Subject: Tender for reception robots, citizen service halls

Dear design office,

Our regional administration runs service halls where visitors arrive not knowing which desk they need. We are tendering for a tape-guided reception robot to meet them, 120 a year, all alike. It should look like a hostess in a long dress, white and pink with a blue scarf, hands laid one over the other at rest. It notices a visitor 2 m away, speaks a welcome, turns its head at least 40 degrees each way and lifts either arm forward by at least 50 degrees. It carries nothing.

The halls are heated and dry. Magnetic tape 30 mm wide and 125 kHz tags at the stopping points are already laid. The robot should travel at 0.4 m/s or more. It meets sills and joints up to 4 mm high and, in older buildings, ramps of 1:12, where it must also stand still without power.

With its hands at rest it must stay within 600 mm in width and depth, and 1.75 m in height. Two caretakers have to lift it into a van, so 60 kg is the limit. It works 8 hours at a mean draw of about 50 W and recharges within 12 hours overnight.

People will lean on it and children will pull its arms. It should not overturn under 100 N at shoulder height, and 100 N on a hand should break nothing. It must halt for people in its way. The emergency stop must follow ISO 13850 and bring it to rest within 200 mm on a level floor. When it is dead, one person must be able to push it aside.

Our own technicians will look after it. They need to reach batteries and electronics without taking the figure apart.

Kind regards,
Procurement, Citizen Services

# The design

**A tall figure on a small foot**

The brief asks for a person-sized figure on a footprint under 600 mm, so stability comes first. I budget 47 kg, with a centre of mass about 430 mm up, over the wheel axle. A push of 100 N at the shoulder axis, 1,193 mm up, is 119 N m. The same force on a hand, 490 mm from that axis, is 49 N m at the shoulder. A 1:12 ramp pulls with 47 × 9.81 × 0.083 = 38 N.

Two driven wheels steer well along a tape, and four castors at the corners keep the figure upright. If the driven wheels were rigid, front castors on a 4 mm sill would lift the axle 2 mm and leave the wheels spinning. So the robot stands on its castors, and each drive hangs on a trailing arm that pivots 84 mm ahead of its axle. The arm swings 5.5 degrees each way, which is 8 mm at the wheel. A spring 150 mm behind the pivot pushes with 35 N. That gives 35 × 150 / 84 = 62 N at the wheel, and the drive's own weight brings it to about 100 N.

The castors therefore carry only 461 − 200 = 261 N. They stand 144 mm from the centre line, as far out as they can swivel inside the hem, so in straight running two begin to lift sideways at 261 × 0.144 = 38 N m, about 32 N at the shoulder. Eight nylon skids under the rim of the base plate then catch the robot. They sit 223 mm out and 5 mm off the floor. At worst, fore and aft with the castors trailing outward, it tilts about 6 degrees before the skids land, and overturns at roughly 461 × 0.185 = 85 N m, or 71 N at the shoulder.

That is short of 100 N. A 600 mm skirt would move the skids out by 49 mm and give about 90 N, still short, with no width left for steering error. Ballast would have to be about 15 kg, which breaks the mass limit. So it needs both: a 590 mm skirt, which leaves room for moulding tolerance, with nothing proud of it, and ballast up to 55 kg give 55 × 9.81 × 0.229 = 124 N m, or 104 N. Stiffer wheel springs must carry the ballast over sills.

The batteries follow from this. The duty needs 50 W × 8 h = 400 Wh. Lithium would save about 8 kg low down and cost some 16 N m of stability. I take two sealed lead-acid batteries of 12 V and 20 Ah, 480 Wh, set just above the motors.

**Driving, stopping, and being pushed**

On the ramp the wheels must give 38 N plus about 14 N of rolling drag: 52 × 0.075 / 2 = 2 N m each. The 24 V, 60 W gearmotors give 7 N m at 60 rpm, and a 150 mm wheel then runs at 0.47 m/s. With friction of 0.6 the two tyres grip with 120 N. Each gearhead shaft is rated for 450 N overhung and sees 133 N at the top of the wheel's travel.

Spring-applied brakes on the motors hold 0.05 × 50 = 2.5 N m at each wheel, against 1.4 N m on the ramp. In an emergency stop they give 67 N, or 1.4 m/s². That takes 79 mm, plus 47 mm if they need a tenth of a second to close. I don't want stronger brakes, because the rear castors would lift at about 1.8 m/s². The controller has to keep its own acceleration under 1.7.

A stop button on the back alone is out of reach for a visitor in front, so a second sits on the skirt, 650 mm up, under the hands. Either one latches and drops a relay, which cuts every drive. Releasing it restarts nothing; that takes the start button. For a dead robot, a twist-lock knob at the back releases both brakes by Bowden cables. Locked open on a ramp it lets the robot roll away; a push handle that brakes when let go must replace it.

**Reading the floor through a steel plate**

The base is 5 mm steel, 470 mm square with large corner radii. Steel would disturb the tape sensor and act as a shorted turn round the tag antenna. So the plate is cut away over the guide bar, and the antenna sits over an 84 × 56 mm window with a 20 mm slit to the front edge. Only plastic cases span the slit.

**A dress that comes off**

The skirt carries no structure. Inside stands a welded frame: four posts of 20 × 20 × 2 tube, a waist plate, and a 40 × 40 × 2 spine up to the shoulder beam. With 100 N at the shoulder and feet taken as pinned, a post sees 25 N × 787 mm / 787 mm³ = 25 MPa. The spine's foot sees 100 N × 368 mm / 3,670 mm³ = 10 MPa. The steel yields at 235 MPa.

At 120 a year, a metre-high injection tool makes no sense. Forming the skirt from sheet would put a seam down the dress. Rotational moulding gives one closed HDPE body, 5 mm thick, with its floor turned in for the screws. HDPE grows nearly 3 mm over that height in 20 °C, so four legs on the frame centre the skirt's top and leave it free to rise.

Open shells (torso halves, head halves, belt, hatch) are vacuum-formed ABS, which needs draft and no undercuts. Arms and shoulder caps are hollow with narrow mouths, so they are rotationally moulded in PA6. Hands, seam strips and other small shaped pieces are sintered PA12, which needs no tools. Brackets are laser-cut and bent. Shafts, hubs and housings are turned.

The rear hatch opens 236 × 620 mm. Batteries slide out through it, and every screw of the electronics panel lies within it. A hook stands the hatch on its sill while the screws go in. The speaker is sealed to the hatch, with the skirt as its box.

**Arms that visitors pull**

An arm of about 1 kg, with its weight taken at half reach, needs 9.81 × 0.245 = 2.4 N m. A worm gearmotor gives 5 N m at 30 deg/s and holds the arm without power, where a spur gear would need a brake. A clutch slips at 6.5 N m, so a forced hand yields at about 13 N. Because the clutch slips, the angle sensor sits on the arm's own shaft.

Hard stops lie 1.5 degrees beyond the 60 degree range. There the 49 N m goes from a lug on the shaft into two dogs on the bearing housing, past the motor. A sideways pull on the hand is worse. With 20 mm between the two 6001 bearings, 49 N m would put 2,450 N on each, slightly over their static rating of about 2.4 kN. So the housings set them 30 mm apart, for 49 / 0.03 = 1,633 N each. The pull also bends the 12 mm shaft to 49,000 / 170 = 290 MPa. Normalised C45 yields at about 305 MPa, so the shaft is turned from quenched and tempered bar, which yields at 370 MPa or more.

The right hand lies over the left, so the right arm must lift first. Only the controller sees to that. If it fails, the hands meet and a clutch slips.

The head is light: 0.015 kg m² at 4 rad/s² needs 0.06 N m. A NEMA 17 stepper with a 3:1 toothed belt gives 0.7 N m, turning a hollow post in two 6805 bearings.

**Wires and order of work**

No wire enters the arms. The 4 mm head cable runs up the spine and the post's 20 mm bore, where it can twist. The release cables hang in a bow, so the suspension can move.

Castors, sensors and drives go on the base plate, then frame, panel and batteries. The skirt is lowered over them; belt, shoulder beam, arms and neck follow, then torso, head and hatch. For heavy repairs the base drops out downward with its drives.

**Against the brief**

The model below doesn't yet have the wider, ballasted base with its wheel springs and rollers, the brake handle, the radius on the shoulder shaft, the chest opening or the removable visor; these and the buyer's answer on the left arm hold up its release.

- Speed: met, 0.47 m/s against 0.4.
- Size: met, 502 × 521 × 1,547 mm with the release knob, within 600 × 600 × 1,750 mm; 590 mm when widened.
- Mass: met on budget at 47 kg of the 60 allowed. My upper estimate is 53 kg, which also passes. Ballasted: 55 kg.
- Run time: 480 Wh against 400 Wh, to be tested, since ageing eats the margin: at 80% of their capacity the batteries give only 384 Wh. They must be changed before that, at an interval still to be worked out, or be larger.
- Recharge: 20 Ah at 3 A is about 7 hours plus the final taper. To be tested with the charger.
- Figure and colours: met, a long dress in white and pink, a blue scarf, and the right hand laid over the left.
- Welcome: voice module and speaker are there; loudness to be tested.
- Head: met, 45 degrees each way where 40 are asked.
- Arms: met for the right one, 60 degrees against 50. The left reaches 60 degrees too, but only after the right, so lifting it alone is missed. Will the buyer accept that the left arm rises only after the right?
- Noticing visitors at 2 m: the belt sensors reach 3.5 m; to be tested in a crowd.
- Halting for people: five sonars look forward, none backward, so the controller bars reversing, which the tape sensor at the front could not steer anyway. To be tested. The sonars are not safety-rated, so a risk assessment must settle whether a bumper has to drop the relay as well.
- Tape and tags: reading to be tested.
- Sills of 4 mm: the skids clear them by 1 mm, but the front castors need about 150 × 0.65 = 97 N to climb, out of the tyres' 120 N; with the ballast about 194 × 0.65 = 126 N, too much for the present springs. To be tested.
- Ramp of 1:12: holding is met, 2.5 N m a wheel against 1.4. Entering is missed: the skids reach 92 mm ahead of the front castors' contact, so they drag at the foot of anything steeper than 5/92, about 1:18. The two front skids must become rollers. So must the rear two on the wider base: 44 mm further out, with the castors left in place, they reach 90 mm behind the rear castors' contact, where the ramp they come down stands 90 / 12 = 7.5 mm high. At the top of a ramp the edge stands 237 × 87 / (324 × 12) = 5.3 mm up between the castors' contacts as it passes the rear skid on each flank, so those two need rollers as well.
- 100 N at the shoulder: missed, about 71 N. The 104 N of the wider, ballasted base hangs on my estimate of the centre of mass, and is to be tested.
- 100 N on a hand: pulled sideways, it puts 1,633 N on shoulder bearings rated for about 2,400 N, and 290 MPa on a shaft that yields at 370 MPa. That leaves out the shaft's sharp step beside the outboard bearing, which needs a radius and a fatigue sum, and the arm's 3 mm PA6 wall at the shaft's flange, whose stress is still to be worked out. That pull and the one against the stop are to be tested.
- Emergency stop: about 125 mm, 138 mm with the ballast, to be tested. The latching and separate restart follow ISO 13850, and there is a button on the back and one on the front, but the single relay still needs assessment.
- Pushing it dead: I expect about 30 N, to be tested.
- Technicians' access: met for batteries, drivers and controller, through the hatch; missed for the chest and eye boards, which need torso or helmet opened. They need an opening behind the chest panel and a removable visor. To be worked out are a tool's way to the chest board's screws, whose heads face down, and a fixing for the visor that the helmet's 3 mm wall can hold.
- 120 a year: met; no process here needs more.

design.py (build123d, millimetres) builds the pieces and their assembly, and ends with product, the parts list, where each made piece names the folder of its shop programs. Its other words: bodies: what moves as one, the first standing still; joins: how the copies of a body hold; joints: a tree, each at 0 in the pose drawn; after: joints that move first; holds_by: the pair that keeps a setting, or hand, or load; stops: copies that meet at the end of a range; couples: gears, screws, belts and cables; rolls: how it runs on the floor; springs: their two ends; cables: drawn only; order: each copy with the way it comes from, and how far; show: about six seconds of the product at work; along: threaded on before the wire is fixed; yearly: how many are made in a year; spec: the ratings, loads, sizes and flows of such a product; drives: what moves each axis; tools: tool points with their payload. Part 1 of 5:

FILE: design.py
"""Skirted reception robot: a two-wheel tape-guided greeter with driven shoulders and head. It faces -y; its left is +x."""
import math
from bisect import bisect
from functools import cache, partial
from itertools import accumulate

from build123d import *


HEM_Z, HEM_R, SKIRT_TOP, SKIRT_TOP_R, SKIRT_WALL = 29, 14, 920, 8, 5
SKIRT = [(0, 249, 249, 2.9), (80, 251, 251, 2.9), (200, 244, 245, 2.9), (325, 230, 231, 2.85), (445, 212, 211, 2.8), (560, 192, 188, 2.75),
         (675, 169, 160, 2.7), (785, 144, 131, 2.6), (860, 121, 108, 2.5), (912, 100, 90, 2.5), (950, 83, 76, 2.5)]  # z, half width, half depth, fullness
FLOOR_OPENING, SKIRT_NECK_D = (408, 456, 90), 150  # the opening under the skirt, and the one at its top
SKIRT_SCREW_AT, RIVET_NUT_HOLE = (215, 128), 7
SONAR_Z, SONAR_X, SONAR_HOLE, SONAR_D, SONAR_RIM, SONAR_DEEP = 308, (-120, 0, 120), 19, 23, 2, 22
SONAR_BARB, SONAR_FINGER = 1.2, (4, 1.2, 18)  # snap fingers: width, thickness, length
FRONT_STOP_Z = 650  # the second stop button, on the front of the skirt, clear of the hands
HATCH_OPENING = [(118, 125, 30), (118, 635, 60), (55, 745, 30)]  # half outline (x, z, corner radius), wide enough for the batteries and every screw of the electronics
HATCH_LAP, HATCH_WALL, HATCH_OFF, HATCH_SCREWS = 24, 3, 1.1, [(130, 170), (130, 430), (103, 686)]
SPEAKER_Z, SPEAKER_RINGS, SPEAKER_HOLE = 690, ((0, 1), (8, 6), (16, 12), (24, 18), (32, 24)), 5  # radius and count of the sound holes
SPEAKER_MOUNT, SPEAKER_MOUNT_BORE = (84, 14, 10), 72  # square, depth, corner radius
SPEAKER_TIE, SPEAKER_TIE_HOLE = (16, 4, 27), 2.2  # the lug that grips the speaker's leads: width, thickness, reach
HOOK_W, HOOK_FOOT, HOOK_LIP, HOOK_PLAY = 80, 30, (4, 8), (1.5, 0.5)  # the hatch's hook; its lip: thickness, depth; play behind and over the sill
SERVICE_Z, SERVICE_PLATE, SERVICE_WINDOW, SERVICE_SINK, SERVICE_SCREW_X = 72, (112, 44, 8), (72, 32, 9), 2, 48  # under the hatch: charging socket and brake release
CHARGE_X, CHARGE_HOLE, CHARGE_FLANGE, CHARGE_SCREWS, CHARGE_PINS = 20, 24, (26, 31, 2), [(-9.5, 12), (9.5, -12)], 8  # XLR socket with the D-size flange
RELEASE_X, RELEASE_THREAD, RELEASE_FLAT, RELEASE_PULL = -20, 16, 7, 12
BELT_Z, BELT_TOP, BELT_WALL, BELT_R = 912, 958, 3, 6
BELT = [(890, 107, 97, 2.5), (930, 105, 95, 2.5), (980, 102.5, 92.5, 2.5)]
BELT_SONAR_Z, BELT_SONAR_X, BELT_HOLE_D, BELT_SCREWS = 939, (-36, 36), 104, (110, 48)

# Torso, chest shield and chest panel
TORSO_Z, TORSO_TOP, TORSO_WALL, TORSO_DRAFT = 959, 1334, 3, 3
TORSO = [(940, 99, 89, 88, 2.5), (960, 100, 90, 89, 2.5), (1020, 108, 102, 99, 2.8), (1080, 122, 117, 101, 3.2), (1135, 134, 125, 101, 3.5), (1190, 139, 126, 100, 3.6),
         (1235, 136, 117, 97, 3.4), (1262, 126, 101, 87, 3), (1283, 103, 78, 70, 2.5), (1298, 68, 55, 53, 2.2), (1314, 43, 41, 41, 2), (1350, 36, 36, 36, 2)]  # z, half width, front, back, fullness
CHEST_FLAT_Y, BACK_FLAT_Y = -121, 95  # screw lands under the chest panel and on the back
CHEST_SCREW_Z, CHEST_SCREWS, BACK_SCREW_Z, BACK_SCREWS = 1186, (44, 24), 1090, (72, 100)
STOP_BUTTON_AT, KEY_SWITCH_AT, START_BUTTON_AT = (0, 1120), (0, 1016), (0, 1064)  # x and z; only the flush start button lies within a palm of the stop button
STOP_BUTTON_PASS, KEY_SWITCH_PASS, START_BUTTON_PASS = 44, 33, 24
SEAM_STRIP, SEAM_SCREW_Y = (30, 7), 8  # width and thickness of the strips that lap the halves' seam
FLANK_STRIP, FLANK_SCREW_Z = (978, 1162), (1000, 1080)
YOKE_Z, YOKE_STRIP, YOKE_SCREW = 1200, (11, 59), 38  # over the shoulder: angles about that height on the centre line
WAIST_RING_H, WAIST_RING_WALL, WAIST_RING_PLAY = 16, 3, 0.4
SHOULDER_PASS_D = 54
BOND, SEAM, SKIN = 0.1, 0.2, 0.1  # glue line, how far a front shell stops short of its back, and what a formed wall may stand proud under a screw
SHIELD_WALL, PANEL_WALL, PANEL_GAP = 5, 3, 0.5
SHIELD = [(0, 1017, 50), (80, 1078, 130), (119, 1172, 120), (112, 1262, 62)]  # half outline: x, z, corner radius
PANEL_Z, PANEL = 1169, (142, 138, 42)
PANEL_MAGNET, PANEL_MAGNET_X = (10, 8), 8  # the panel covers the front screws, and comes off with a suction cup

# Head
HEAD_Z, HEAD_R, HEAD_DEPTH, HEAD_WALL, NECK_HOLE_D = 1442, 105, 113, 3, 44
VISOR = [(0, 1373, 110), (72, 1393, 75), (103, 1487, 24), (0, 1499, 400)]
VISOR_WINDOW = [(0, 1383, 100), (65, 1401, 66), (90, 1478, 16), (0, 1489, 390)]
VISOR_WALL = 2
EAR_D, EAR_X, EAR_WALL, EAR_PIN_D = 76, 116, 1.5, 10
EAR_SCREWS, EAR_CATCH_X, EAR_BARB, EAR_SLOT = (32, 26), 91, 0.7, (1.6, 16)  # the caps snap on over the screws

# Arms: the arm's own z runs up the upper arm, from the shoulder axis
SHOULDER_X, SHOULDER_Z, ARM_LEAN, ARM_WALL = 194, 1193, 19, 3
ARM_TOP, UPPER_ARM, FOREARM, ELBOW_BEND, ELBOW_TURN, ELBOW_R = 37.3, 228, 190, 44, 69, 80  # the arm's top rim seats in the cap's dome
ARM_RADII = [(0, 34), (97, 34), (177, 31.5), (262, 30), (317, 30), (397, 24), (452, 20.5)]  # along the arm, radius
ARM_FLAT, ARM_FLAT_END, ARM_RAMP, ARM_MOUTH_D, WRIST_HOLE_D = 26, -26, 1.8, 42, 30
CAP = [(46, -49), (53, -22), (54, 0), (47, 27), (27, 47), (0, 53)]  # radius, height
CAP_WALL, CAP_EDGE_R, CAP_PASS_D, CAP_MOUTH_D = 3, 6, 50, 69  # polyurethane adhesive fills the gap at the mouth and at the arm's rim
SHROUD_D, SHROUD_FACE, SHROUD_EDGE_R = 72, 54.5, 1.5  # the collar between cap and torso; its face, from the arm's centre line
SHROUD_TUBE, SHROUD_WALL = (42, 61), 1.6  # its tube, from inside the cap to inside the torso
HAND_WALL, WRIST_SPIGOT, WRIST_KEY_D = 1.6, 14, 4  # a rib on the spigot sets the hand's twist
PALM = [(0, 20.5, 20.5, 2), (14, 23, 18, 2.1), (34, 31, 14, 2.4), (56, 35, 12, 2.8), (76, 34, 10, 3), (84, 31, 7, 2.6)]  # along, half width, half thickness, fullness
FINGERS = [(23, 60, 2), (7.7, 66, 0.5), (-7.7, 61, -0.5), (-23, 48, -2)]  # across, length, splay
FINGER_R, FINGER_TIP_R, THUMB, THUMB_R = 6.6, 5.5, ((20, 0, 30), (42, -5, 62), (46, -7, 90)), (9, 7.5, 6)
HAND_AIM = {1: (-0.66, 0.06, -0.75), -1: (0.64, -0.55, -0.66)}  # the right hand lies over the left, a finger's thickness clear of it
WRIST_TURN = 24  # half the length over which the hand bends away from the forearm
ARM_SQUARE, ARM_PILOT_D = 24, 12  # four M5 on the shoulder flange

# Scarf
SCARF = [(1300, 68), (1308, 72), (1320, 72), (1334, 78), (1348, 85), (1360, 84)]  # z, radius
SCARF_FOLD, SCARF_FOLD_PITCH = 3.5, 26
ROSETTE_AT, ROSETTE = (8, -62, 1322), [(0, 26), (10, 40), (20, 45), (29, 40), (35, 26), (38, 10)]
SCARF_TAILS = [((26, 1298), (66, 1226), 24), ((46, 1298), (112, 1246), 18)]  # from, to (x, z), half width

# Sheet steel and holes
THIN, MEDIUM, THICK, PLATE, TRAY_SHEET = 2, 3, 4, 5, 1.5  # a tapped sheet is at least as thick as its screws; the neck's home switch has a lock nut
CLEAR, TAPPING_PILOT = {3: 3.4, 4: 4.5, 5: 5.5, 6: 6.6}, 2.3
CAP_HEAD = {3: (5.5, 3, 2.5), 4: (7, 4, 3), 5: (8.5, 5, 4)}  # ISO 4762: diameter, height, socket
BUTTON_HEAD = {3: (5.7, 1.65, 2), 4: (7.6, 2.2, 2.5), 5: (9.5, 2.75, 3), 6: (10.5, 3.3, 4)}  # ISO 7380

# Base plate and drive wheels
BASE_Z, BASE, BASE_R = 28, 470, 140  # top of the plate
BASE_EDGE, BASE_HOLE_EDGE = 0.5, 0.3  # chamfers round its outline, and under its tapped holes
WHEEL_D, WHEEL_W, TRACK, TYRE_ID = 150, 40, 360, 124
AXLE_Z, WHEEL_NOTCH = WHEEL_D / 2, (155, 142)
GEARMOTOR_X, GEARMOTOR, GEARHEAD_L, GEARMOTOR_L, GEARMOTOR_OFFSET, GEARMOTOR_CIRCLE, GEARMOTOR_BOSS = 150, 80, 45, 110, 13, 94, 34  # 80 mm gearhead flange
BRAKE_D, BRAKE_L = 64, 28  # on the motor's tail; springs apply it when its coil is dead
LEVER_R, LEVER_T, LEVER_HUB_D, LEVER_STUB, LEVER_GAP, LEVER_TURN = 34, 3, 20, (10, 8), 0.5, 20  # its hand release
CABLE_STOP, CABLE_STOP_AT, CABLE_STOP_RIM, BOWDEN_D, BOWDEN_WIRE = (6, 28, 16), 24, (6, 4), 5, 1.5  # a lug on each side of the lever takes the cable's sheath
LEVER_AT = -GEARMOTOR_L - BRAKE_L - LEVER_GAP - LEVER_T / 2
DRIVE_SHAFT_D, DRIVE_SHAFT_L, DRIVE_SHOULDER_D, KEY, KEY_AT, KEY_SUNK = 15, 35, 17, (5, 25), 21, 3  # DIN 6885 key
HUB_FROM, HUB_FLANGE_AT, HUB_FACE, HUB_TO, HUB_D, HUB_FLANGE_D, HUB_CIRCLE, WHEEL_WEB = 6, 24, 30, 36, 28, 56, 42, 6
HUB_SEAT_EDGE = 0.2  # the bore's inboard mouth is only broken, so that the hub bears flat on the shaft's shoulder; the shaft's end leads it in

# The robot stands on four castors. Each drive trails on a sprung arm, which presses its wheel down with 100 N and follows the floor 8 mm up or down
PIVOT_Y, PIVOT_Z, PIVOT_D, PIVOT_COLLAR, PIVOT_PLAY, PIVOT_TAIL, SWING = -84, 44, 12, (22, 3), 0.5, 3, 5.5
PIVOT_BLOCK, PIVOT_BLOCK_SCREW_Y = (32, 50, 30), 17
BUSH_OD, BUSH_L, BUSH_FLANGE = 14, 15, (20, 1)
SPRING_X, SPRING_Y, SPRING_TAB, SPRING_TAB_Z, SPRING_TAB_HOLE = 128, 66, (32, 38), 50, 14  # the arm's tab: width, reach, underside
SPRING_OD, SPRING_WIRE, SPRING_COILS, SPRING_FITTED, SPRING_FREE = 24, 1.8, 7.5, 46, 73  # 1.3 N/mm: 35 N as fitted, 16 N and 54 N at the stops
SPRING_POST_D, SPRING_POST_FOOT_D, SPRING_CAP_D, SPRING_CAP_T, SPRING_NOSE_D = 10, 18, 28, 3, 18.5

# Castors, as far out as they can swivel inside the hem
CASTOR_X, CASTOR_Y = 144, 162
CASTOR_H, CASTOR_D, CASTOR_TRAIL, CASTOR_HOLES, CASTOR_PASS_D, CASTOR_SEAT_W = 70, 50, 23, 48, 104, 64
BRACKET_HEEL_X, BRACKET_LEG_X, BRACKET_SCREW_X, BRACKET_SCREWS = 22, 87, 48, (28, 36)

SKID_AT, SKID, SKID_R, SKID_WEB, SKID_BORE = (106, 223), (25, 18), 4, 5, 10.5

# Floor sensors
GUIDE_Y, GUIDE_Z, GUIDE_BAR, GUIDE_SCREW_Z, GUIDE_NOTCH = -204, 25, (160, 17, 34), 52, (168, -201)
GUIDE_BRACKET_W = 44
RFID_Y, RFID_WINDOW, RFID_SLIT, RFID = -90, (84, 56), 20, (90, 48, 16)

# Frame, batteries and electronics panel
POST, POST_WALL, POST_X, POST_Y, WAIST_Z, WAIST = 20, 2, 90, 62, 820, (208, 152, 12)
FOOT, FOOT_Y, FOOT_SCREW_Y = (34, 52), 72, 88
POST_NUT_HOLE, RIVET_NUT_RIM = 6, 1
SPINE, SPINE_PLATE, SPINE_SCREWS, SPINE_WAY_D, BELT_PLATE = 40, 76, 60, 24, (126, 64)
SKIRT_GUIDE, SKIRT_GUIDE_W, SKIRT_GUIDE_Z = 73.5, 20, 904  # four legs of the belt plate centre the skirt's top, and let it grow in height
GROMMET_AT, GROMMET_HOLE = [(-48, 48), (48, 48)], 20  # and one at each end of the spine
TRAY_Z, TRAY_L, TRAY_SIDE = 144, 184, 30
BATTERY, BATTERY_GAP, MAT_T, MAT_SQUEEZE = (77, 181, 167), 0.1, 6, 1.8
BATTERY_POLE, POLE_D, BATTERY_POLE_H, POLE_THREAD = (23.5, 62), 12, 5, 9
POLE_BOOT, POLE_BOOT_BORE, POLE_LEAD_Z, BATTERY_FUSE, BATTERY_FUSE_Y = (17, 12, 15), 11.6, 7, (20, 44, 13), 24  # boot: diameter, height, reach of its sleeve
BATTERY_Z = TRAY_Z + TRAY_SHEET + MAT_T - MAT_SQUEEZE
STRAP_Z, STRAP_H, STRAP_LIP, STRAP_SLOT, PAD = 292, 28, (120, 16), 4, (140, 24)
STRAP_Y = BATTERY[1] / 2 + MAT_T - MAT_SQUEEZE
PANEL_Y, PANEL_W, PANEL_ENDS, PANEL_SCREW_Z = POST_Y + POST / 2 + RIVET_NUT_RIM, 240, (335, 635), (350, 620)
MODULES = {"Wheel driver": ((84, 60, 24), [(-60, 394), (60, 394)]), "Converter": ((74, 52, 22), [(66, 466)]), "Drive relay": ((40, 48, 30), [(-12, 466)]),
           "Battery socket": ((36, 14, 16), [(-36, 348), (36, 348)]),
           "Fuse block": ((44, 60, 24), [(-77, 466)]), "Voice module": ((56, 44, 16), [(74, 572)]), "Remote receiver": ((32, 24, 10), [(54, 520)]),
           "Battery guard": ((48, 24, 18), [(0, 617)]), "Charge diode": ((28, 20, 14), [(-60, 617)])}  # body, and places seen from behind
MODULE_EAR, MODULE_EAR_T, SOCKET, SOCKET_DEEP = 8, 2, 6.5, 4
TERMINALS = {"Wheel driver": {"plus": (-4, 24), "minus": (-14, 24), "control": (30, 24), "motor": (-6, -24), "Hall": (6, -24), "brake": (18, -24)},
             "Battery socket": {"plus": (-12, 0), "battery plus": (-4, 0), "battery minus": (4, 0), "minus": (12, 0)},
             "Converter": {"plus": (0, 19), "minus": (-28, -12), "5 V": (-28, 19), "12 V": (28, 19), "sense": (-14, 19)},  # sense: the plus, looped through
             "Drive relay": {"30": (-12, 0), "87 left": (-12, -16), "87 right": (12, -16), "87 chest": (-12, 16), "85": (12, 0), "86": (0, -16),
                             "hold in": (0, 16), "hold out": (12, 16), "signal": (0, 0)},
             "Fuse block": {"plus": (-16, -24), "minus": (-16, -8), "drives": (16, 0), "key": (16, 24), "charge": (-16, 8),
                            "left": (-4, -24), "right": (16, -24), "converter": (16, -12), "coil": (16, 12), "chest": (4, 24), "charger": (-16, 24), "frame": (0, -8), "guard": (0, 8)},  # this row is the negative bar
             "Battery guard": {"in": (-14, 0), "minus": (0, 0), "out": (14, 0)}, "Charge diode": {"in": (-7, 0), "out": (7, 0)},
             "Voice module": {"12 V": (18, -15), "control": (-18, -15), "speaker plus": (-18, 15), "speaker minus": (-8, 15)},
             "Remote receiver": {"data": (-8, 0)}, "RFID reader": {"data": (-36, -16)}, "Camera": {"data": (12, 0)}}
BOARD_T, BOARD_STANDOFF = 1.6, 10
CONTROLLER_AT, CONTROLLER, CONTROLLER_HOLES = (-52, 556), (120, 84), (110, 74)
PLUG_H, SMALL_PLUG_H, POWER_PLUG_H, POWER_PLUG_PITCH = 7, 6, 11, 3.96  # JST XH, PH and VH headers
CONTROLLER_PLUGS = {"left sonar": (-42, -35, 0), "middle sonar": (-27, -35, 0), "right sonar": (-12, -35, 0), "guide": (14, -35, 0), "RFID": (28, -35, 0), "charge": (41, -35, 0),
                    "left driver": (-53, -12, 90), "relay": (-53, 8, 90), "right driver": (53, -16, 90), "5 V": (53, 1, 90), "receiver": (53, 16, 90),
                    "head": (-34, 35, 0), "chest": (-14, 35, 0), "battery": (20, 35, 0), "voice": (38, 35, 0)}  # x, y, turn
SPEAKER_HOLES = 63

# Shoulders
BEAM_Z, BEAM_X, BEAM_W, BEAM_TONGUE, BEAM_TOP = 1158, 105, 84, (104, -112, 86), 1236  # top of the web, outer face of the cheeks
SHOULDER_RANGE, SHOULDER_OVERRUN = 60, 1.5  # the right arm is on its hard stop before its hand reaches the left one
SHOULDER_BEARING = (12, 28, 8, 17.1)  # 6001: bore, outside, width, inner ring
SHOULDER_HOUSING_L, SHOULDER_HOUSING_D, SHOULDER_FLANGE_D, SHOULDER_CIRCLE, SHOULDER_LIP_D = 40, 35, 54, 44, 24
HOUSING_FLANGE_T, HOUSING_LIP, SHOULDER_SCREW_TURN = 5, 2, 40
DOG_H, LUG_D, LUG_W, LUG_GAP = 6, 34, 14, 0.5  # hard stop: a lug on the shaft, between two dogs on the housing
MID_LEAN = ARM_LEAN + SHOULDER_RANGE / 2  # of the upper arm, halfway through its range
SHAFT_END, SHAFT_FLAT, SHAFT_FLAT_TO, SHAFT_COLLAR_D, SHAFT_FLANGE_D, SHAFT_FLANGE_T = -25, 4.5, -4, 16, 46, 5  # from the cheek's outer face
SHAFT_FACE = SHOULDER_X - ARM_FLAT - BEAM_X
SHAFT_DRAW_TAP = (5, 10)  # thread and depth for the puller that draws the shaft into its bearings
INNER_SPACER_BORE, INNER_SPACER_BOSS, INNER_SPACER_PLAY = 12.2, (17, 1.5), 0.4  # a boss on each face bears on an inner ring
NUT_PLATE = (40, 36)
ANGLE_SENSOR, ANGLE_ROTOR_D, ANGLE_SCREW_R = (32, 4), 18, 24  # diameter and thickness; it reads the arm's own shaft, behind the clutch
CLUTCH_D, CLUTCH_HUB_D, CLUTCH_L, CLUTCH_AT = 40, 26, 32, -42
WORM_X, WORM_BOX, WORM_END, WORM_HOLES, WORM_CAN = 59, (58, 40, 33), 18, ((13, -35), 30), (31.5, 66)
WORM_FOOT_X, WORM_FOOT_SCREWS, WORM_BRACKET_TOP, WORM_BOSS = 92, [(81, -28), (81, 28)], 1217, 13
CHEST_BRACKET_W, CHEST_BRACKET_TOP, CHEST_FOOT_SCREWS = 60, 1205, [(-15, -98), (15, -98)]
SWITCH_PANEL_W, SWITCH_PANEL_LOW, SWITCH_FOOT_SCREWS, BUTTON_HOLE, BUTTON_NOTCH = 88, 998, [(-30, 74), (30, 74)], 22.3, (3.2, 13)  # 22 mm panel devices
START_HOLE = 16.2
CHEST_BOARD_Y, CHEST_BOARD, CHEST_BOARD_HOLES = -76, (128, 68), (90, 58)
CHEST_PLUGS = {"left motor": (29, 28, 0), "right motor": (-29, 28, 0), "left sonar": (9, 28, 0), "right sonar": (-9, 28, 0),
               "24 V": (29, -27, 0), "stepper": (0, -28, 0), "home": (-16, -28, 0), "link": (-31, -28, 0),
               "left angle": (58, 0, 90), "right angle": (-58, 0, 90)}

# Neck and the inside of the head
HEAD_RANGE, NECK_OVERRUN, PILLAR_L, PILLARS = 45, 3, 70, [(-18, -58), (18, -58), (-36, 52), (36, 52)]
NECK_Z, NECK_PLATE = BEAM_Z + PILLAR_L, [(28, -68), (46, -36), (46, 60), (26, 88)]  # underside of the plate, and half its outline
NECK_BEARING = (25, 37, 7, 28.8)  # 6805
NECK_HOUSING_L, NECK_HOUSING_D, NECK_FLANGE_D, NECK_CIRCLE, NECK_LIP_D = 34, 44, 64, 54, 34.5
NECK_POST_D, NECK_POST_BORE, NECK_POST_END, NECK_POST_FLAT, NECK_SPIGOT_D = 28, 20, -36, 11.7, 26
COLLAR_D, COLLAR_FROM, COLLAR_TO, STOP_PIN_Z, STOP_PIN_FROM, STOP_PIN, NECK_STOP_R = 44, 5.5, 15.5, 10, 10.5, (6, 35), 41
FIXED_PIN_L, PIN_KEY_HOLE = 16, 6.5
NECK_STOP_ANGLE = HEAD_RANGE + NECK_OVERRUN + math.degrees(math.asin(STOP_PIN[0] / NECK_STOP_R))
BELT_PITCH, BELT_W, SMALL_TEETH, LARGE_TEETH, BELT_TEETH, NECK_CENTRES = 3, 9, 16, 48, 75, 62.63  # HTD 3M
PULLEY_FLANGE, PULLEY_FACE, PULLEY_HUB_L = 1.2, 10.3, 7
PULLEY_L = 2 * PULLEY_FLANGE + PULLEY_FACE + PULLEY_HUB_L
STEPPER_HOLES, STEPPER_BOSS, STEPPER_SLOT = 31, 22, 3.6  # NEMA 17
BELT_SLACK, BELT_TAKE_UP = 6, 1.5  # the motor slides in until the belt passes a pulley's flange, and out to tighten it
HEAD_SEAT_Z, HEAD_FLANGE_D, HEAD_CIRCLE, RELIEF_HOLE, HEAD_CABLE_D = 1409, 60, 46, (11.1, 10), 4
HEAD_BRACKET_X, HEAD_BRACKET_W, HEAD_BRACKET_TOP, FACE_Y, FACE_W, FACE_TOP = 84, 40, 1463, -58, 80, 1480
EAR_BLOCK, EAR_BLOCK_SCREW_Z, EAR_BLOCK_SEAT = (44, 40), 14, 93
EYE_Z, EYE_BOARD, EYE_BOARD_HOLES, CAMERA_Z, CAMERA = 1460, (120, 36), (48, 26), 1427, (34, 22, 14)
EYE_PLUGS, EYE_X, EYE_R = {"head": (0, 12, 0), "camera": (0, -12, 0)}, 44, 8


# ---------------------------------------------------------------- sculpted bodies

CENTRED_ON = (Align.CENTER, Align.CENTER, Align.MIN)
CENTRED_UNDER = (Align.CENTER, Align.CENTER, Align.MAX)


def grid(across, along):
    return [(i * across / 2, j * along / 2) for i in (-1, 1) for j in (-1, 1)]


def polar(radius, degrees):
    return radius * math.cos(math.radians(degrees)), radius * math.sin(math.radians(degrees))


def eased(rows, count):
    """Rows at even steps, on curves that pass through the given ones without overshoot."""
    steps = [math.hypot(b[0] - a[0], max(abs(v - u) for u, v in zip(a[1:], b[1:]))) for a, b in zip(rows, rows[1:])]
    rates = [[(v - u) / h for u, v in zip(a, b)] for a, b, h in zip(rows, rows[1:], steps)]
    slopes = [rates[0], *([2 * p * q / (p + q) if p * q > 0 else 0 for p, q in zip(a, b)] for a, b in zip(rates, rates[1:])), rates[-1]]
    out = []
    for i in range(count):
        s, k = i * sum(steps) / (count - 1), 0
        while k < len(steps) - 1 and s > steps[k]:
            s, k = s - steps[k], k + 1
        t, h = s / steps[k], steps[k]
        out.append([(1 + 2 * t) * (1 - t) ** 2 * a + t * (1 - t) ** 2 * h * p + t * t * (3 - 2 * t) * b + t * t * (t - 1) * h * q
                    for a, b, p, q in zip(rows[k], rows[k + 1], slopes[k], slopes[k + 1])])
    return out


def oval(half, depth, fullness, turn):
    """A point on a superellipse: fullness 2 is an ellipse, 4 nearly square."""
    c, s = math.cos(turn), math.sin(turn)
    r = (abs(c) ** fullness + abs(s) ** fullness) ** (-1 / fullness)
    return half * r * c, depth * r * s


def grown(rings, by, closed=True):
    """Rings of points, moved outward square to their surface; the first and the last stay flat."""
    out, n = [], len(rings[0])
    for i, ring in enumerate(rings):
        under, over = rings[max(i - 1, 0)], rings[min(i + 1, len(rings) - 1)]
        row = []
        for j, p in enumerate(ring):
            before, after = ((j - 1) % n, (j + 1) % n) if closed else (max(j - 1, 0), min(j + 1, n - 1))
            q = p + (ring[after] - ring[before]).cross(over[j] - under[j]).normalized() * by
            row.append(q if 0 < i < len(rings) - 1 else Vector(q.X, q.Y, p.Z))
        out.append(row)
    return out


def loop(points):
    return Wire([Edge.make_spline(points, periodic=True, parameters=list(range(len(points) + 1)))])


def gown(rows, by, count):
    """A body through oval rows, grown by so much."""
    rings = [[Vector(*oval(half, depth, n, (k + 0.5) * math.pi / 16), z) for k in range(32)] for z, half, depth, n in eased(rows, count)]
    return Solid.make_loft([loop(ring) for ring in grown(rings, by)])


def slab(low, high, size=700):
    return Solid.make_box(size, size, high - low, Plane((-size / 2, -size / 2, low)))


def spot(body, start, way):
    """A plane on the body's skin, facing outward, where a ray from outside meets it."""
    point, normal = body.find_intersection_points(Axis(start, way))[0]
    return Plane(point, x_dir=Vector(0, 0, 1).cross(normal), z_dir=normal)


def cornered(corners):
    """A face through corners (x, y, radius)."""
    face = Face(Wire.make_polygon([(x, y) for x, y, r in corners]))
    for x, y, r in corners:
        face = face.fillet_2d(r, [min(face.vertices(), key=lambda v: math.hypot(v.X - x, v.Y - y))]) if r else face
    return face


def mirrored_outline(half, plane):
    """A face from half of its corners (x, z, radius), from the bottom of the centre line upward."""
    return plane * cornered(half + [(-x, z, r) for x, z, r in half[::-1] if x])


@cache
def skirt_skin(by=0.0):
    return gown(SKIRT, by, 20)


@cache
def skirt_body(by=0.0):
    with BuildPart() as body:
        add(skirt_skin(by) & slab(HEM_Z - by, SKIRT_TOP + by))
        fillet(body.faces().sort_by(Axis.Z)[0].edges(), HEM_R + by)
        fillet(body.faces().sort_by(Axis.Z)[-1].edges(), SKIRT_TOP_R + by)
    return body.part


@cache
def belt_body(by=0.0):
    with BuildPart() as body:
        add(gown(BELT, by, 4) & slab(0, BELT_TOP + by))
        fillet(body.faces().sort_by(Axis.Z)[-1].edges(), BELT_R + by)
    return body.part


@cache
def torso_skin(side, by=0.0):
    """The front (-1) or back (1) of the torso, grown by so much. It runs on past the parting, as its forming tool does."""
    rings, lean = [], math.tan(math.radians(TORSO_DRAFT))
    for z, half, front, back, n in eased(TORSO, 36):
        depth = front if side < 0 else back
        fine = [oval(1, depth, n, k * math.pi / 200) for k in range(201)]
        fine = [Vector(u * (half - lean * v), v, z) for u, v in fine]
        run = [0, *accumulate((b - a).length for a, b in zip(fine, fine[1:]))]
        step = run[-1] / 22
        marks = [(bisect(run, k * step) - 1, k * step) for k in range(1, 22)]
        between = [fine[i] + (fine[i + 1] - fine[i]) * ((s - run[i]) / (run[i + 1] - run[i])) for i, s in marks]
        ring = [Vector(half + lean * step, -step, z), fine[0], *between, fine[-1], Vector(-half - lean * step, -step, z)]
        rings.append([Vector(side * p.X, side * p.Y, z) for p in ring])
    wires = []
    for ring in grown(rings, by, closed=False):
        feet = [Vector(p.X + math.copysign(2, p.X), -side * 30, p.Z) for p in (ring[-1], ring[0])]
        wires.append(Wire([Edge.make_spline(ring, parameters=list(range(len(ring)))), *(Edge.make_line(a, b) for a, b in zip([ring[-1], *feet], [*feet, ring[0]]))]))
    return Solid.make_loft(wires)


@cache
def torso_body(side, by=0.0):
    land = (CHEST_FLAT_Y if side < 0 else BACK_FLAT_Y) + side * by
    return torso_skin(side, by) - Solid.make_box(400, 50, 500, Plane((-200, land - 50 * (side < 0), 900)))


@cache
def head_body(side, by=0.0):
    """The front (-1) or back (1) half of the helmet, grown by so much."""
    with BuildPart() as body:
        with BuildSketch(Plane.XY.offset(HEAD_Z)):
            Ellipse(HEAD_R + by, HEAD_DEPTH + by)
            Rectangle(2 * HEAD_R, 2 * HEAD_DEPTH, align=(Align.MIN, Align.MAX if side < 0 else Align.MIN), mode=Mode.INTERSECT)
        revolve(axis=Axis((0, 0, HEAD_Z), (0, 1, 0)))
    return body.part.rotate(Axis((0, 0, HEAD_Z), (0, 1, 0)), 50)


@cache
def head_ball(by=0.0):
    with BuildPart() as body:
        with BuildSketch(Plane.YZ):
            Ellipse(HEAD_DEPTH + by, HEAD_R + by)
            split(bisect_by=Plane.XZ)
        revolve(axis=Axis.Y)
    return body.part


def head_spot(y, z, by=0.0):
    """A plane on the left side of the helmet, measured from its centre."""
    r, d = HEAD_R + by, HEAD_DEPTH + by
    x = r * math.sqrt(1 - (y / d) ** 2 - (z / r) ** 2)
    return Plane((x, y, z), z_dir=(x / r ** 2, y / d ** 2, z / r ** 2))


def arm_line(side, s):
    """The section plane at s along the centre line of the left (1) or right (-1) arm, from its top; its x is square to the plane of the bend."""
    bend = math.radians(ELBOW_BEND)
    toward = Vector(-side * math.sin(math.radians(ELBOW_TURN)), -math.cos(math.radians(ELBOW_TURN)), 0)
    straight = ARM_TOP + UPPER_ARM - ELBOW_R * math.tan(bend / 2)
    a = min(max((s - straight) / ELBOW_R, 0), bend)
    way = toward * math.sin(a) + Vector(0, 0, -math.cos(a))
    at = Vector(0, 0, ARM_TOP - min(s, straight) - ELBOW_R * math.sin(a)) + toward * ELBOW_R * (1 - math.cos(a)) + way * max(s - straight - ELBOW_R * bend, 0)
    return Plane(at, x_dir=toward.cross(Vector(0, 0, 1)), z_dir=way)


ARM_LENGTH = ARM_TOP + UPPER_ARM + FOREARM - ELBOW_R * (2 * math.tan(math.radians(ELBOW_BEND / 2)) - math.radians(ELBOW_BEND))


def arm_place(side):
    return Pos(side * SHOULDER_X, 0, SHOULDER_Z) * Rot(-ARM_LEAN, 0, 0)


@cache
def arm_body(side, by=0.0):
    rows = eased(ARM_RADII, 30)
    along = [-by + (ARM_LENGTH + 2 * by) * s / rows[-1][0] for s, r in rows]
    with BuildPart() as body:
        loft([arm_line(side, s) * Face(Wire.make_circle(r + by)) for s, (_, r) in zip(along, rows)])
        with BuildSketch(Plane.XZ):  # land for the shoulder flange
            land, low = -side * (ARM_FLAT + by), ARM_FLAT_END + by / 4
            Polygon(*[(land, 2 * ARM_TOP), (land - side * 10, 2 * ARM_TOP), (land - side * 10, low - 10 * ARM_RAMP), (land, low)][::side], align=None)
        extrude(amount=50, both=True, mode=Mode.SUBTRACT)
    return body.part


@cache
def cap_body(by=0.0):
    with BuildPart() as body:
        with BuildSketch(Plane.XZ) as profile:
            with BuildLine():
                side = Edge.make_spline([Vector(p) for p in CAP], [Vector(0.3, 1), Vector(-1, 0)])
                marks = [side.position_at(k / 12) + Vector(side.tangent_at(k / 12).Y, -side.tangent_at(k / 12).X) * by for k in range(13)]
                marks[0], marks[-1] = Vector(CAP[0][0] + 0.75 * by, CAP[0][1] - by), Vector(0, CAP[-1][1] + by)
                Spline(marks, tangents=[side.tangent_at(0), (-1, 0)])
                Polyline(marks[-1], (0, marks[0].Y), marks[0])
            make_face()
            fillet(profile.vertices().sort_by(Axis.X)[-1], CAP_EDGE_R + by)
        revolve(axis=Axis.Z)
    return body.part


def digit(points, radii):
    """A finger: a smooth taper through its knuckles, with a round tip."""
    line = Edge.make_spline(points)
    marks = [(k / 7, radii[0] + (radii[-1] - radii[0]) * k / 7) for k in range(8)]
    planes = [(Plane(line.position_at(t), z_dir=line.tangent_at(t)), r) for t, r in marks]
    tip, r = planes[-1]
    planes += [(tip.offset(r * math.sin(a)), r * math.cos(a)) for a in (0.45, 0.9, 1.3)]
    across = (points[1] - points[0]).cross(points[2] - points[1])
    return Solid.make_loft([Wire.make_circle(r, Plane(p.origin, x_dir=across, z_dir=p.z_dir)) for p, r in planes])


def hand_line(side, s):
    """The section plane at s along the hand, in the arm's coordinates: x toward the thumb's side or away, y through the palm."""
    wrist = arm_line(side, ARM_LENGTH)
    aim = Vector(HAND_AIM[side]).normalized().rotate(Axis.X, ARM_LEAN)
    front = Vector(0, -0.96, 0.28).rotate(Axis.X, ARM_LEAN)
    way = lambda t: (wrist.z_dir + (aim - wrist.z_dir) * min(max(t / WRIST_TURN / 2, 0), 1)).normalized()
    at = wrist.origin + sum((way(s * (k + 0.5) / 12) * (s / 12) for k in range(12)), Vector())
    return Plane(at, x_dir=front.cross(way(s)), z_dir=way(s))


# ---------------------------------------------------------------- shells

@cache
def sonar_spots():
    return [spot(skirt_skin(), (x, -400, SONAR_Z), (0, 1, 0)) for x in SONAR_X]


@cache
def front_stop_spot():
    return spot(skirt_skin(), (0, -400, FRONT_STOP_Z), (0, 1, 0))


@cache
def belt_sonar_spots():
    return [spot(belt_body(), (x, -400, BELT_SONAR_Z), (0, 1, 0)) for x in BELT_SONAR_X]


@cache
def hatch_spots():
    return [spot(skirt_skin(), (side * x, 400, z), (0, -1, 0)) for side in (-1, 1) for x, z in HATCH_SCREWS]


def hatch_outline(by=0.0):
    face = mirrored_outline(HATCH_OPENING, Plane.XY)
    return Plane.XZ * (Face(face.outer_wire().offset_2d(by)) if by else face)


@cache
def service_seat():
    """The floor of the service plate's pocket, seen from behind."""
    return Plane(spot(skirt_skin(), (0, 400, SERVICE_Z), (0, -1, 0)).origin, (-1, 0, 0), (0, 1, 0)).offset(-SERVICE_SINK)


def service_outline(size, by=0.0):
    return Pos(0, service_seat().origin.Y) * rounded_outline(size, SERVICE_Z, by)


SOUND_HOLES = [(x, SPEAKER_Z + z) for r, n in SPEAKER_RINGS for x, z in (polar(r, 360 * k / n) for k in range(n))]
SKIRT_SCREWS = grid(2 * SKIRT_SCREW_AT[0], 2 * SKIRT_SCREW_AT[1])
SERVICE_SCREWS = [(side * SERVICE_SCREW_X, 0) for side in (-1, 1)]


def floor_opening():
    face = Face.make_rect(*FLOOR_OPENING[:2])
    return face.fillet_2d(FLOOR_OPENING[2], face.vertices())


def rounded_outline(size, z, by=0.0):
    """A rounded rectangle seen from the front, its middle at height z."""
    face = Face.make_rect(size[0] + 2 * by, size[1] + 2 * by)
    return Plane.XZ * Pos(0, z) * face.fillet_2d(size[2] + by, face.vertices())


def make_skirt():
    outer, room, sonars, screws, stop = skirt_body(), skirt_body(-SKIRT_WALL), sonar_spots(), hatch_spots(), front_stop_spot()
    pocket, window, service = service_outline(SERVICE_PLATE, PANEL_GAP), service_outline(SERVICE_WINDOW), [service_seat() * Pos(*p) for p in SERVICE_SCREWS]
    with BuildPart() as skirt:
        add(outer)
        add(room, mode=Mode.SUBTRACT)
        extrude(floor_opening(), amount=HEM_Z + HEM_R, dir=(0, 0, 1), mode=Mode.SUBTRACT)
        extrude(hatch_outline(), amount=300, dir=(0, 1, 0), mode=Mode.SUBTRACT)
        with Locations((0, 0, SKIRT_TOP)):
            Cylinder(SKIRT_NECK_D / 2, 2 * SKIRT_WALL + 4, mode=Mode.SUBTRACT)
        with Locations(*[(x, y, HEM_Z) for x, y in SKIRT_SCREWS], *screws, *service):
            Cylinder(RIVET_NUT_HOLE / 2, 2 * SKIRT_WALL + 4, mode=Mode.SUBTRACT)
        with Locations(*sonars):
            Cylinder(SONAR_HOLE / 2, 4 * SKIRT_WALL, mode=Mode.SUBTRACT)
        with Locations(stop):
            Cylinder(BUTTON_HOLE / 2, 4 * SKIRT_WALL, mode=Mode.SUBTRACT)
        extrude(pocket, amount=2 * SERVICE_SINK, dir=(0, 1, 0), mode=Mode.SUBTRACT)
        extrude(window, amount=2 * SKIRT_WALL, dir=(0, -1, 0), mode=Mode.SUBTRACT)
    return skirt.part


def make_hatch():
    outer, inner, screws = skirt_skin(HATCH_OFF + HATCH_WALL), skirt_skin(HATCH_OFF), hatch_spots()
    with BuildPart() as hatch:
        extrude(hatch_outline(HATCH_LAP), amount=300, dir=(0, 1, 0))
        add(outer, mode=Mode.INTERSECT)
        add(inner, mode=Mode.SUBTRACT)
        with Locations(*screws):
            Cylinder(CLEAR[6] / 2, 20, mode=Mode.SUBTRACT)
        with BuildSketch(Plane.XZ):
            with Locations(*SOUND_HOLES):
                Circle(SPEAKER_HOLE / 2)
        extrude(amount=-300, mode=Mode.SUBTRACT)
    return hatch.part


def make_hatch_hook():
    """Bonded inside the hatch, it straddles the sill: with its screws out the hatch leans on the skirt until it is lifted off"""
    skin, sill, (thick, deep) = skirt_skin(HATCH_OFF - BOND), HATCH_OPENING[0][1], HOOK_LIP
    wall = spot(skirt_skin(-SKIRT_WALL), (0, 400, sill), (0, -1, 0)).origin.Y
    lip, seat, beyond = wall - HOOK_PLAY[0], sill + HOOK_PLAY[1], wall + 3 * SKIRT_WALL
    with BuildPart() as hook:
        with BuildSketch(Plane.YZ):
            Polygon((beyond, seat), (beyond, sill + HOOK_FOOT), (wall, sill + HOOK_FOOT), (wall, seat + 2.5 * thick), (lip - thick, seat + thick),
                    (lip - thick, sill - deep), (lip - thick / 2, sill - deep), (lip, sill - deep + thick), (lip, seat), align=None)
        extrude(amount=HOOK_W / 2, both=True)
        add(skin, mode=Mode.INTERSECT)
    return hook.part


@cache
def speaker_seat():
    """The plane of the speaker's rim, which faces the hatch."""
    skin = spot(skirt_skin(HATCH_OFF), (0, 400, SPEAKER_Z), (0, -1, 0))
    return Plane(skin.origin, (-1, 0, 0), (0, skin.z_dir.Y, skin.z_dir.Z)).offset(-SPEAKER_MOUNT[1])


def make_speaker_mount():
    """Bonded inside the hatch, it seals the speaker to it: the hatch is the baffle and the skirt the box"""
    skin = speaker_seat().to_local_coords(skirt_skin(HATCH_OFF - BOND))
    with BuildPart() as mount:
        with BuildSketch():
            RectangleRounded(SPEAKER_MOUNT[0], SPEAKER_MOUNT[0], SPEAKER_MOUNT[2])
            Circle(SPEAKER_MOUNT_BORE / 2, mode=Mode.SUBTRACT)
        extrude(amount=2 * SPEAKER_MOUNT[1])
        with BuildSketch(Plane.XZ.offset(SPEAKER_MOUNT[0] / 2)):  # the leads are threaded through this lug, and tied to it
            with Locations((0, SPEAKER_MOUNT[1] / 2)):
                RectangleRounded(SPEAKER_TIE[0], SPEAKER_TIE[2] + SPEAKER_MOUNT[1] / 2, 2, align=(Align.CENTER, Align.MAX))
            with Locations((0, -SPEAKER_SHEET - SPEAKER_TAG_DEEP)), GridLocations(SPEAKER_TAGS[0], 0, 2, 1):
                Circle(SPEAKER_TIE_HOLE / 2, mode=Mode.SUBTRACT)
        extrude(amount=SPEAKER_TIE[1])
        add(skin, mode=Mode.INTERSECT)
        Cylinder(SPEAKER_BOWL[0] / 2 + 3.5, SPEAKER_PAPER, align=CENTRED_ON, mode=Mode.SUBTRACT)  # the cone's edge is the gasket
        with Locations(*grid(SPEAKER_HOLES, SPEAKER_HOLES)):
            Cylinder(TAPPING_PILOT / 2, 4 * SPEAKER_MOUNT[1], mode=Mode.SUBTRACT)
    return mount.part


def make_belt():
    outer, room, sonars = belt_body() & slab(BELT_Z, BELT_TOP + 1), belt_body(-BELT_WALL), belt_sonar_spots()
    with BuildPart() as belt:
        add(outer)
        add(room, mode=Mode.SUBTRACT)
        with Locations((0, 0, BELT_TOP)):
            Cylinder(BELT_HOLE_D / 2, 10, mode=Mode.SUBTRACT)
            with Locations(*grid(*BELT_SCREWS)):
                Cylinder(CLEAR[4] / 2, 10, mode=Mode.SUBTRACT)
        with Locations(*sonars):
            Cylinder(SONAR_HOLE / 2, 12, mode=Mode.SUBTRACT)
    return belt.part


PANEL_MAGNETS = [(side * PANEL_MAGNET_X, CHEST_SCREW_Z) for side in (-1, 1)]


def torso_holes(side):
    """x, z and diameter of the holes in the screw land."""
    if side < 0:
        return [(x, CHEST_SCREW_Z + z, CLEAR[4]) for x, z in grid(*CHEST_SCREWS)] + [(x, z, PANEL_MAGNET[0] + 1) for x, z in PANEL_MAGNETS]
    return [(x, BACK_SCREW_Z + z, CLEAR[4]) for x, z in grid(*BACK_SCREWS)] + [(*STOP_BUTTON_AT, STOP_BUTTON_PASS), (*KEY_SWITCH_AT, KEY_SWITCH_PASS), (*START_BUTTON_AT, START_BUTTON_PASS)]


def torso_spot(start, way, by=0.0):
    """Where a ray from inside the torso leaves its skin, grown by so much."""
    far = Vector(start) + Vector(way) * 300
    return spot(torso_skin(-1 if far.Y < 0 else 1, by), far, -Vector(way))


def seam_ray(y, z, rise):
    """From the middle plane toward the left seam, rising at that angle."""
    return Vector(0, y, z), Vector(1, 0, 0).rotate(Axis.Y, -rise)


FLANK_SCREWS, YOKE_SCREWS = [(z, 0) for z in FLANK_SCREW_Z], [(YOKE_Z, YOKE_SCREW)]


@cache
def seam_spot(z, rise, side=1):
    start, way = seam_ray(SEAM_SCREW_Y, z, rise)
    return torso_spot(start, (side * way.X, 0, way.Z))


def seam_spots():
    return [seam_spot(*at, side) for side in (1, -1) for at in FLANK_SCREWS + YOKE_SCREWS]


def torso_half(side):
    outer, room, screws = torso_body(side), torso_body(side, -TORSO_WALL), seam_spots()
    with BuildPart() as half:
        with Locations((0, side * 100 - SEAM * (side < 0), TORSO_Z)):
            Box(400, 200, TORSO_TOP - TORSO_Z, align=CENTRED_ON)
        add(outer, mode=Mode.INTERSECT)
        add(room, mode=Mode.SUBTRACT)
        with Locations(Plane.YZ * Pos(0, SHOULDER_Z)):
            Cylinder(SHOULDER_PASS_D / 2, 400, mode=Mode.SUBTRACT)
        with BuildSketch(Plane.XZ):
            for x, z, d in torso_holes(side):
                with Locations((x, z)):
                    Circle(d / 2)
        extrude(amount=-side * 200, mode=Mode.SUBTRACT)
        if side > 0:
            with Locations(*screws):
                Cylinder(CLEAR[3] / 2, 10, mode=Mode.SUBTRACT)
    return half.part


def make_torso_front():
    return torso_half(-1)


def make_torso_back():
    return torso_half(1)


def seam_strip(stations, screws):
    """Bonded inside the front half, it laps under the back half, which is screwed to it. Drilled on both edges, it serves either side"""
    width, thick = SEAM_STRIP
    across, sections = [width * k / 6 for k in range(-3, 4)], []
    for z, rise in stations:
        start, way = seam_ray(0, z, rise)
        reach = {y: (torso_spot(*seam_ray(y, z, rise), -TORSO_WALL).origin - start).dot(way) for y in across}
        skin = [start + Vector(0, y, 0) + way * (min(reach[y], reach[-y]) - 2 * BOND) for y in across]
        back = [skin[-1], skin[-1] - way * thick, skin[0] - way * thick, skin[0]]
        sections.append(Wire([Edge.make_spline(skin, parameters=list(range(len(skin)))), *(Edge.make_line(a, b) for a, b in zip(back, back[1:]))]))
    spots = [seam_spot(*at) for at in screws]
    spots += [Plane(p.origin - Vector(0, 2 * p.origin.Y, 0), z_dir=(p.z_dir.X, -p.z_dir.Y, p.z_dir.Z)) for p in spots]
    with BuildPart() as strip:
        add(Solid.make_loft(sections))
        with Locations(*spots):
            Cylinder(TAPPING_PILOT / 2, 40, mode=Mode.SUBTRACT)
    return strip.part


def make_flank_strip():
    low, high = FLANK_STRIP
    return seam_strip([(low + (high - low) * k / 8, 0) for k in range(9)], FLANK_SCREWS)


def make_yoke_strip():
    low, high = YOKE_STRIP
    return seam_strip([(YOKE_Z, low + (high - low) * k / 12) for k in range(13)], YOKE_SCREWS)


def make_waist_ring():
    """Screwed down with the belt. Both halves of the torso close round it, and it takes a pull at the waist into the frame"""
    ways = [Vector(*polar(1, (k + 0.5) * 9)) for k in range(40)]
    lining = [[torso_spot((0, 0, z), way, -TORSO_WALL).origin for way in ways] for z in (BELT_TOP, BELT_TOP + WAIST_RING_H)]
    outer, room = (Solid.make_loft([loop([p - way * by for p, way in zip(points, ways)]) for points in lining]) for by in (WAIST_RING_PLAY, WAIST_RING_PLAY + WAIST_RING_WALL))
    with BuildPart() as ring:
        add(outer)
        with Locations((0, 0, WAIST_RING_WALL)):
            add(room, mode=Mode.SUBTRACT)
        with Locations((0, 0, BELT_TOP)):
            Cylinder(BELT_HOLE_D / 2, 10, mode=Mode.SUBTRACT)
            with Locations(*grid(*BELT_SCREWS)):
                Cylinder(CLEAR[4] / 2, 10, mode=Mode.SUBTRACT)
    return ring.part


def make_chest_shield():
    outer, inner = torso_skin(-1, BOND + SHIELD_WALL), torso_skin(-1, BOND)
    with BuildPart() as shield:
        extrude(mirrored_outline(SHIELD, Plane.XZ), amount=200, dir=(0, -1, 0))
        extrude(rounded_outline(PANEL, PANEL_Z), amount=200, dir=(0, -1, 0), mode=Mode.SUBTRACT)
        add(outer, mode=Mode.INTERSECT)
        add(inner, mode=Mode.SUBTRACT)
    return shield.part


def make_chest_panel():
    outer, inner = torso_skin(-1, BOND + PANEL_WALL), torso_skin(-1, BOND)
    with BuildPart() as panel:
        extrude(rounded_outline(PANEL, PANEL_Z, -PANEL_GAP), amount=200, dir=(0, -1, 0))
        add(outer, mode=Mode.INTERSECT)
        add(inner, mode=Mode.SUBTRACT)
    return panel.part


def head_screw_spots(side):
    """Where the screws of the front (-1) or back (1) half sit, under the two ear caps."""
    return [Plane(Pos(0, 0, HEAD_Z) * Rot(0, turn, 0) * head_spot(side * EAR_SCREWS[0] / 2, z * EAR_SCREWS[1] / 2).location) for turn in (0, 180) for z in (-1, 1)]


def head_half(side):
    outer, room = head_body(side), head_body(side, -HEAD_WALL)
    with BuildPart() as half:
        add(outer)
        add(room, mode=Mode.SUBTRACT)
        with Locations((0, 0, HEAD_Z - HEAD_R)):
            Cylinder(NECK_HOLE_D / 2, 30, mode=Mode.SUBTRACT)
        with Locations(Plane.YZ * Pos(0, HEAD_Z)):
            Cylinder(EAR_PIN_D / 2 + 1, 3 * HEAD_R, mode=Mode.SUBTRACT)
        with Locations(*head_screw_spots(side)):
            Cylinder(CLEAR[3] / 2, 10, mode=Mode.SUBTRACT)
        if side < 0:
            split(bisect_by=Plane.XZ.offset(SEAM))
            extrude(mirrored_outline(VISOR_WINDOW, Plane.XZ), amount=200, dir=(0, -1, 0), mode=Mode.SUBTRACT)
    return half.part


def make_head_front():
    return head_half(-1)


def make_head_back():
    return head_half(1)


def make_visor():
    outer, inner = head_body(-1, BOND + VISOR_WALL), head_body(-1, BOND)
    with BuildPart() as visor:
        extrude(mirrored_outline(VISOR, Plane.XZ.offset(10)), amount=200, dir=(0, -1, 0))
        add(outer, mode=Mode.INTERSECT)
        add(inner, mode=Mode.SUBTRACT)
    return visor.part

def make_ear_cap():
    """About the head's centre, on +x."""
    helmet, foot, tip = head_ball(BOND), HEAD_R - 14, EAR_CATCH_X - 3.5
    with BuildPart() as cap:
        for by, mode in ((0, Mode.ADD), (EAR_WALL, Mode.SUBTRACT)):
            with BuildSketch() as profile:
                with BuildLine():
                    Polyline((EAR_X - by, 0), (foot - by, 0), (foot - by, EAR_D / 2 - by), (EAR_X - 11 - by, EAR_D / 2 - 2 - by))
                    TangentArc((EAR_X - by, 0), (EAR_X - 11 - by, EAR_D / 2 - 2 - by), tangent=(0, 1))
                make_face()
                fillet(profile.vertices().sort_by(Axis.Y)[-2], 6 - by)
            revolve(axis=Axis.X, mode=mode)
        add(helmet, mode=Mode.SUBTRACT)
        with BuildSketch():  # pin, with a barb behind the ear block's step; a lever under the rim pulls it back over its steep ramp
            r, x, barb = EAR_PIN_D / 2, EAR_CATCH_X, EAR_BARB
            Polygon((tip, r - 1.7), (EAR_X - 1, r - 1.7), (EAR_X - 1, r - 0.2), (x + 0.1, r - 0.2), (x - 0.1 - 0.7 * barb, r + barb), (x - 1.2, r + barb), (tip, r - 0.5), align=None)
        revolve(axis=Axis.X)
        with Locations((tip, 0, 0)):  # four fingers
            for turn in (0, 90):
                Box(EAR_SLOT[1], EAR_SLOT[0], 2 * EAR_PIN_D, rotation=(turn, 0, 0), align=(Align.MIN, Align.CENTER, Align.CENTER), mode=Mode.SUBTRACT)
    return cap.part


def arm(side):
    outer, room = arm_body(side), arm_body(side, -ARM_WALL)
    with BuildPart() as shell:
        add(outer)
        add(room, mode=Mode.SUBTRACT)
        with Locations((0, 0, ARM_TOP)):
            Cylinder(ARM_MOUTH_D / 2, 10, mode=Mode.SUBTRACT)
        with Locations(arm_line(side, ARM_LENGTH)):
            Cylinder(WRIST_HOLE_D / 2, 10, mode=Mode.SUBTRACT)
            with Locations((WRIST_HOLE_D / 2, 0)):
                Cylinder(WRIST_KEY_D / 2, 10, mode=Mode.SUBTRACT)
        with Locations(Plane.YZ.offset(-side * ARM_FLAT)):
            Cylinder(ARM_PILOT_D / 2 + 0.1, 10, mode=Mode.SUBTRACT)
            with Locations(*grid(ARM_SQUARE, ARM_SQUARE)):
                Cylinder(CLEAR[5] / 2, 10, mode=Mode.SUBTRACT)
    return shell.part


def make_left_arm():
    return arm(1)


def make_right_arm():
    return arm(-1)


def make_shoulder_cap():
    outer, room = cap_body(), cap_body(-CAP_WALL)
    with BuildPart() as cap:
        add(outer)
        add(room, mode=Mode.SUBTRACT)
        with Locations((0, 0, CAP[0][1])):
            Cylinder(CAP_MOUTH_D / 2, 12, mode=Mode.SUBTRACT)
        with Locations(Plane.YZ.offset(-50)):
            Cylinder(CAP_PASS_D / 2, 30, mode=Mode.SUBTRACT)
    return cap.part


def make_shoulder_collar():
    """Bonded to the cap, it closes the gap to the torso. Its smooth tube turns inside the torso's hole, and keeps fingers from the hard stop."""
    cap, tube = cap_body(BOND), CAP_PASS_D / 2 - BOND
    with BuildPart() as collar:
        with BuildSketch(Plane.YZ.offset(-SHROUD_FACE)):
            Circle(SHROUD_D / 2)
        extrude(amount=SHROUD_FACE / 2)
        fillet(collar.faces().sort_by(Axis.X)[0].edges(), SHROUD_EDGE_R)
        add(cap, mode=Mode.SUBTRACT)
        with Locations(Plane.YZ.offset(-SHROUD_TUBE[1])):
            Cylinder(tube, SHROUD_TUBE[1] - SHROUD_TUBE[0], align=CENTRED_ON)
            Cylinder(tube - SHROUD_WALL, SHROUD_TUBE[1], align=CENTRED_ON, mode=Mode.SUBTRACT)
    return collar.part


def hand(side):
    palm = lambda by, rows: Solid.make_loft([loop([hand_line(side, s).from_local_coords(oval(w - by, t - by, n, (k + 0.5) * math.pi / 10)) for k in range(20)]) for s, w, t, n in rows])
    rows, knuckles, wrist = eased(PALM, 12), hand_line(side, PALM[-1][0] - 10), hand_line(side, 0)
    digits = [digit([knuckles.from_local_coords((side * (x + splay * t), -8 * t * t * (side < 0) - t * t, (length + 4) * t)) for t in (0, 0.5, 1)], (FINGER_R, FINGER_TIP_R)) for x, length, splay in FINGERS]
    digits.append(digit([hand_line(side, s).from_local_coords((side * x, y, 0)) for x, y, s in THUMB], THUMB_R))
    outer, room, key = palm(0, rows), palm(HAND_WALL, rows[1:-2]), arm_line(side, ARM_LENGTH).location * Pos(WRIST_HOLE_D / 2, 0)
    with BuildPart() as part:
        add(outer)
        add(digits)
        with Locations(key):
            Cylinder(WRIST_KEY_D / 2 - BOND, WRIST_SPIGOT, align=CENTRED_UNDER)
        with Locations(wrist):  # spigot, bonded into the forearm
            Cylinder(WRIST_HOLE_D / 2 - BOND, WRIST_SPIGOT, align=CENTRED_UNDER)
            Cylinder(WRIST_HOLE_D / 2 - BOND - HAND_WALL, 2 * WRIST_SPIGOT + 2, mode=Mode.SUBTRACT)
        add(room, mode=Mode.SUBTRACT)
    return part.part


def make_left_hand():
    return hand(1)


def make_right_hand():
    return hand(-1)


def make_scarf():
    """A silk square, rolled, wound round the neck and knotted in a rosette."""
    turns = [2 * math.pi * (k + 7.5) / 30 for k in range(30)]
    fold = lambda z, t: SCARF_FOLD * math.sin(2 * math.pi * z / SCARF_FOLD_PITCH + 2.5 * math.sin(2 * t) + math.sin(3 * t + 1))
    band = Solid.make_loft([loop([Vector(*polar(r + fold(z, t), math.degrees(t)), z) for t in turns]) for z, r in eased(SCARF, 12)])
    knot = Plane(ROSETTE_AT, x_dir=(1, 0.3, 0), z_dir=(0.3, -1, 0.1))
    rosette = Solid.make_loft([loop([knot.from_local_coords((*oval(p := r * (1 + math.sin(5 * t + 0.45 * i) / 9), 0.72 * p, 2, t), h)) for t in turns]) for i, (h, r) in enumerate(eased(ROSETTE, 8))])
    tails = []
    for (x0, z0), (x1, z1), width in SCARF_TAILS:
        lying = [spot(torso_skin(-1), Vector(x0 + (x1 - x0) * t, -300, z0 + (z1 - z0) * t), (0, 1, 0)) for t in (0, 0.25, 0.5, 0.75, 1)]
        line = Edge.make_spline([p.origin + p.z_dir * lift for p, lift in zip(lying, (16, 14, 13, 12, 10))])
        planes = [Plane(line.position_at(k / 4), x_dir=p.z_dir.cross(line.tangent_at(k / 4)), z_dir=line.tangent_at(k / 4)) for k, p in enumerate(lying)]
        tails.append(Solid.make_loft([loop([p.from_local_coords(oval(width * w, 2.5, 2, (k + 0.5) * math.pi / 6)) for k in range(12)]) for p, w in zip(planes, (0.5, 0.85, 1, 0.75, 0.15))]))
    neck = torso_skin(-1).find_intersection_points(Axis((0, -300, TORSO_TOP - 10), (0, 1, 0)))[0][0].Y
    with BuildPart() as scarf:
        add(band)
        add([rosette, *tails])
        with BuildSketch(Plane.XZ):  # room for the neck and the chin
            Polygon((0, 1284), (66, 1284), (63, 1302), (47, 1313), (-neck, TORSO_TOP - 10), (-neck, TORSO_TOP + 4), (60, 1349), (76, 1364), (0, 1364), align=None)
        revolve(axis=Axis.Z, mode=Mode.SUBTRACT)
    return scarf.part


# ---------------------------------------------------------------- sheet metal

def bent_section(line, t, plane):
    """The section of a sheet along its middle line, bent with an inside radius of one thickness."""
    points = [Vector(p) for p in line]
    normals = [(b - a).normalized().rotate(Axis.Z, 90) * (t / 2) for a, b in zip(points, points[1:])]
    shifts = [normals[0], *(a + b for a, b in zip(normals, normals[1:])), normals[-1]]
    face = Face(Wire.make_polygon([p + s for p, s in zip(points, shifts)] + [p - s for p, s in zip(points, shifts)][::-1]))
    for k in range(1, len(points) - 1):
        left = normals[k - 1].cross(normals[k]).Z > 0
        for corner, r in ((points[k] + shifts[k], t if left else 2 * t), (points[k] - shifts[k], 2 * t if left else t)):
            face = face.fillet_2d(r, [min(face.vertices(), key=lambda v: (Vector(v) - corner).length)])
    return plane * face


def holes(plane, places, d, depth=2 * PLATE + 1):
    """Holes through a flange that lies on or under the plane."""
    with Locations(*[plane.location * Pos(*p) for p in places]):
        Cylinder(d / 2, depth, mode=Mode.SUBTRACT)
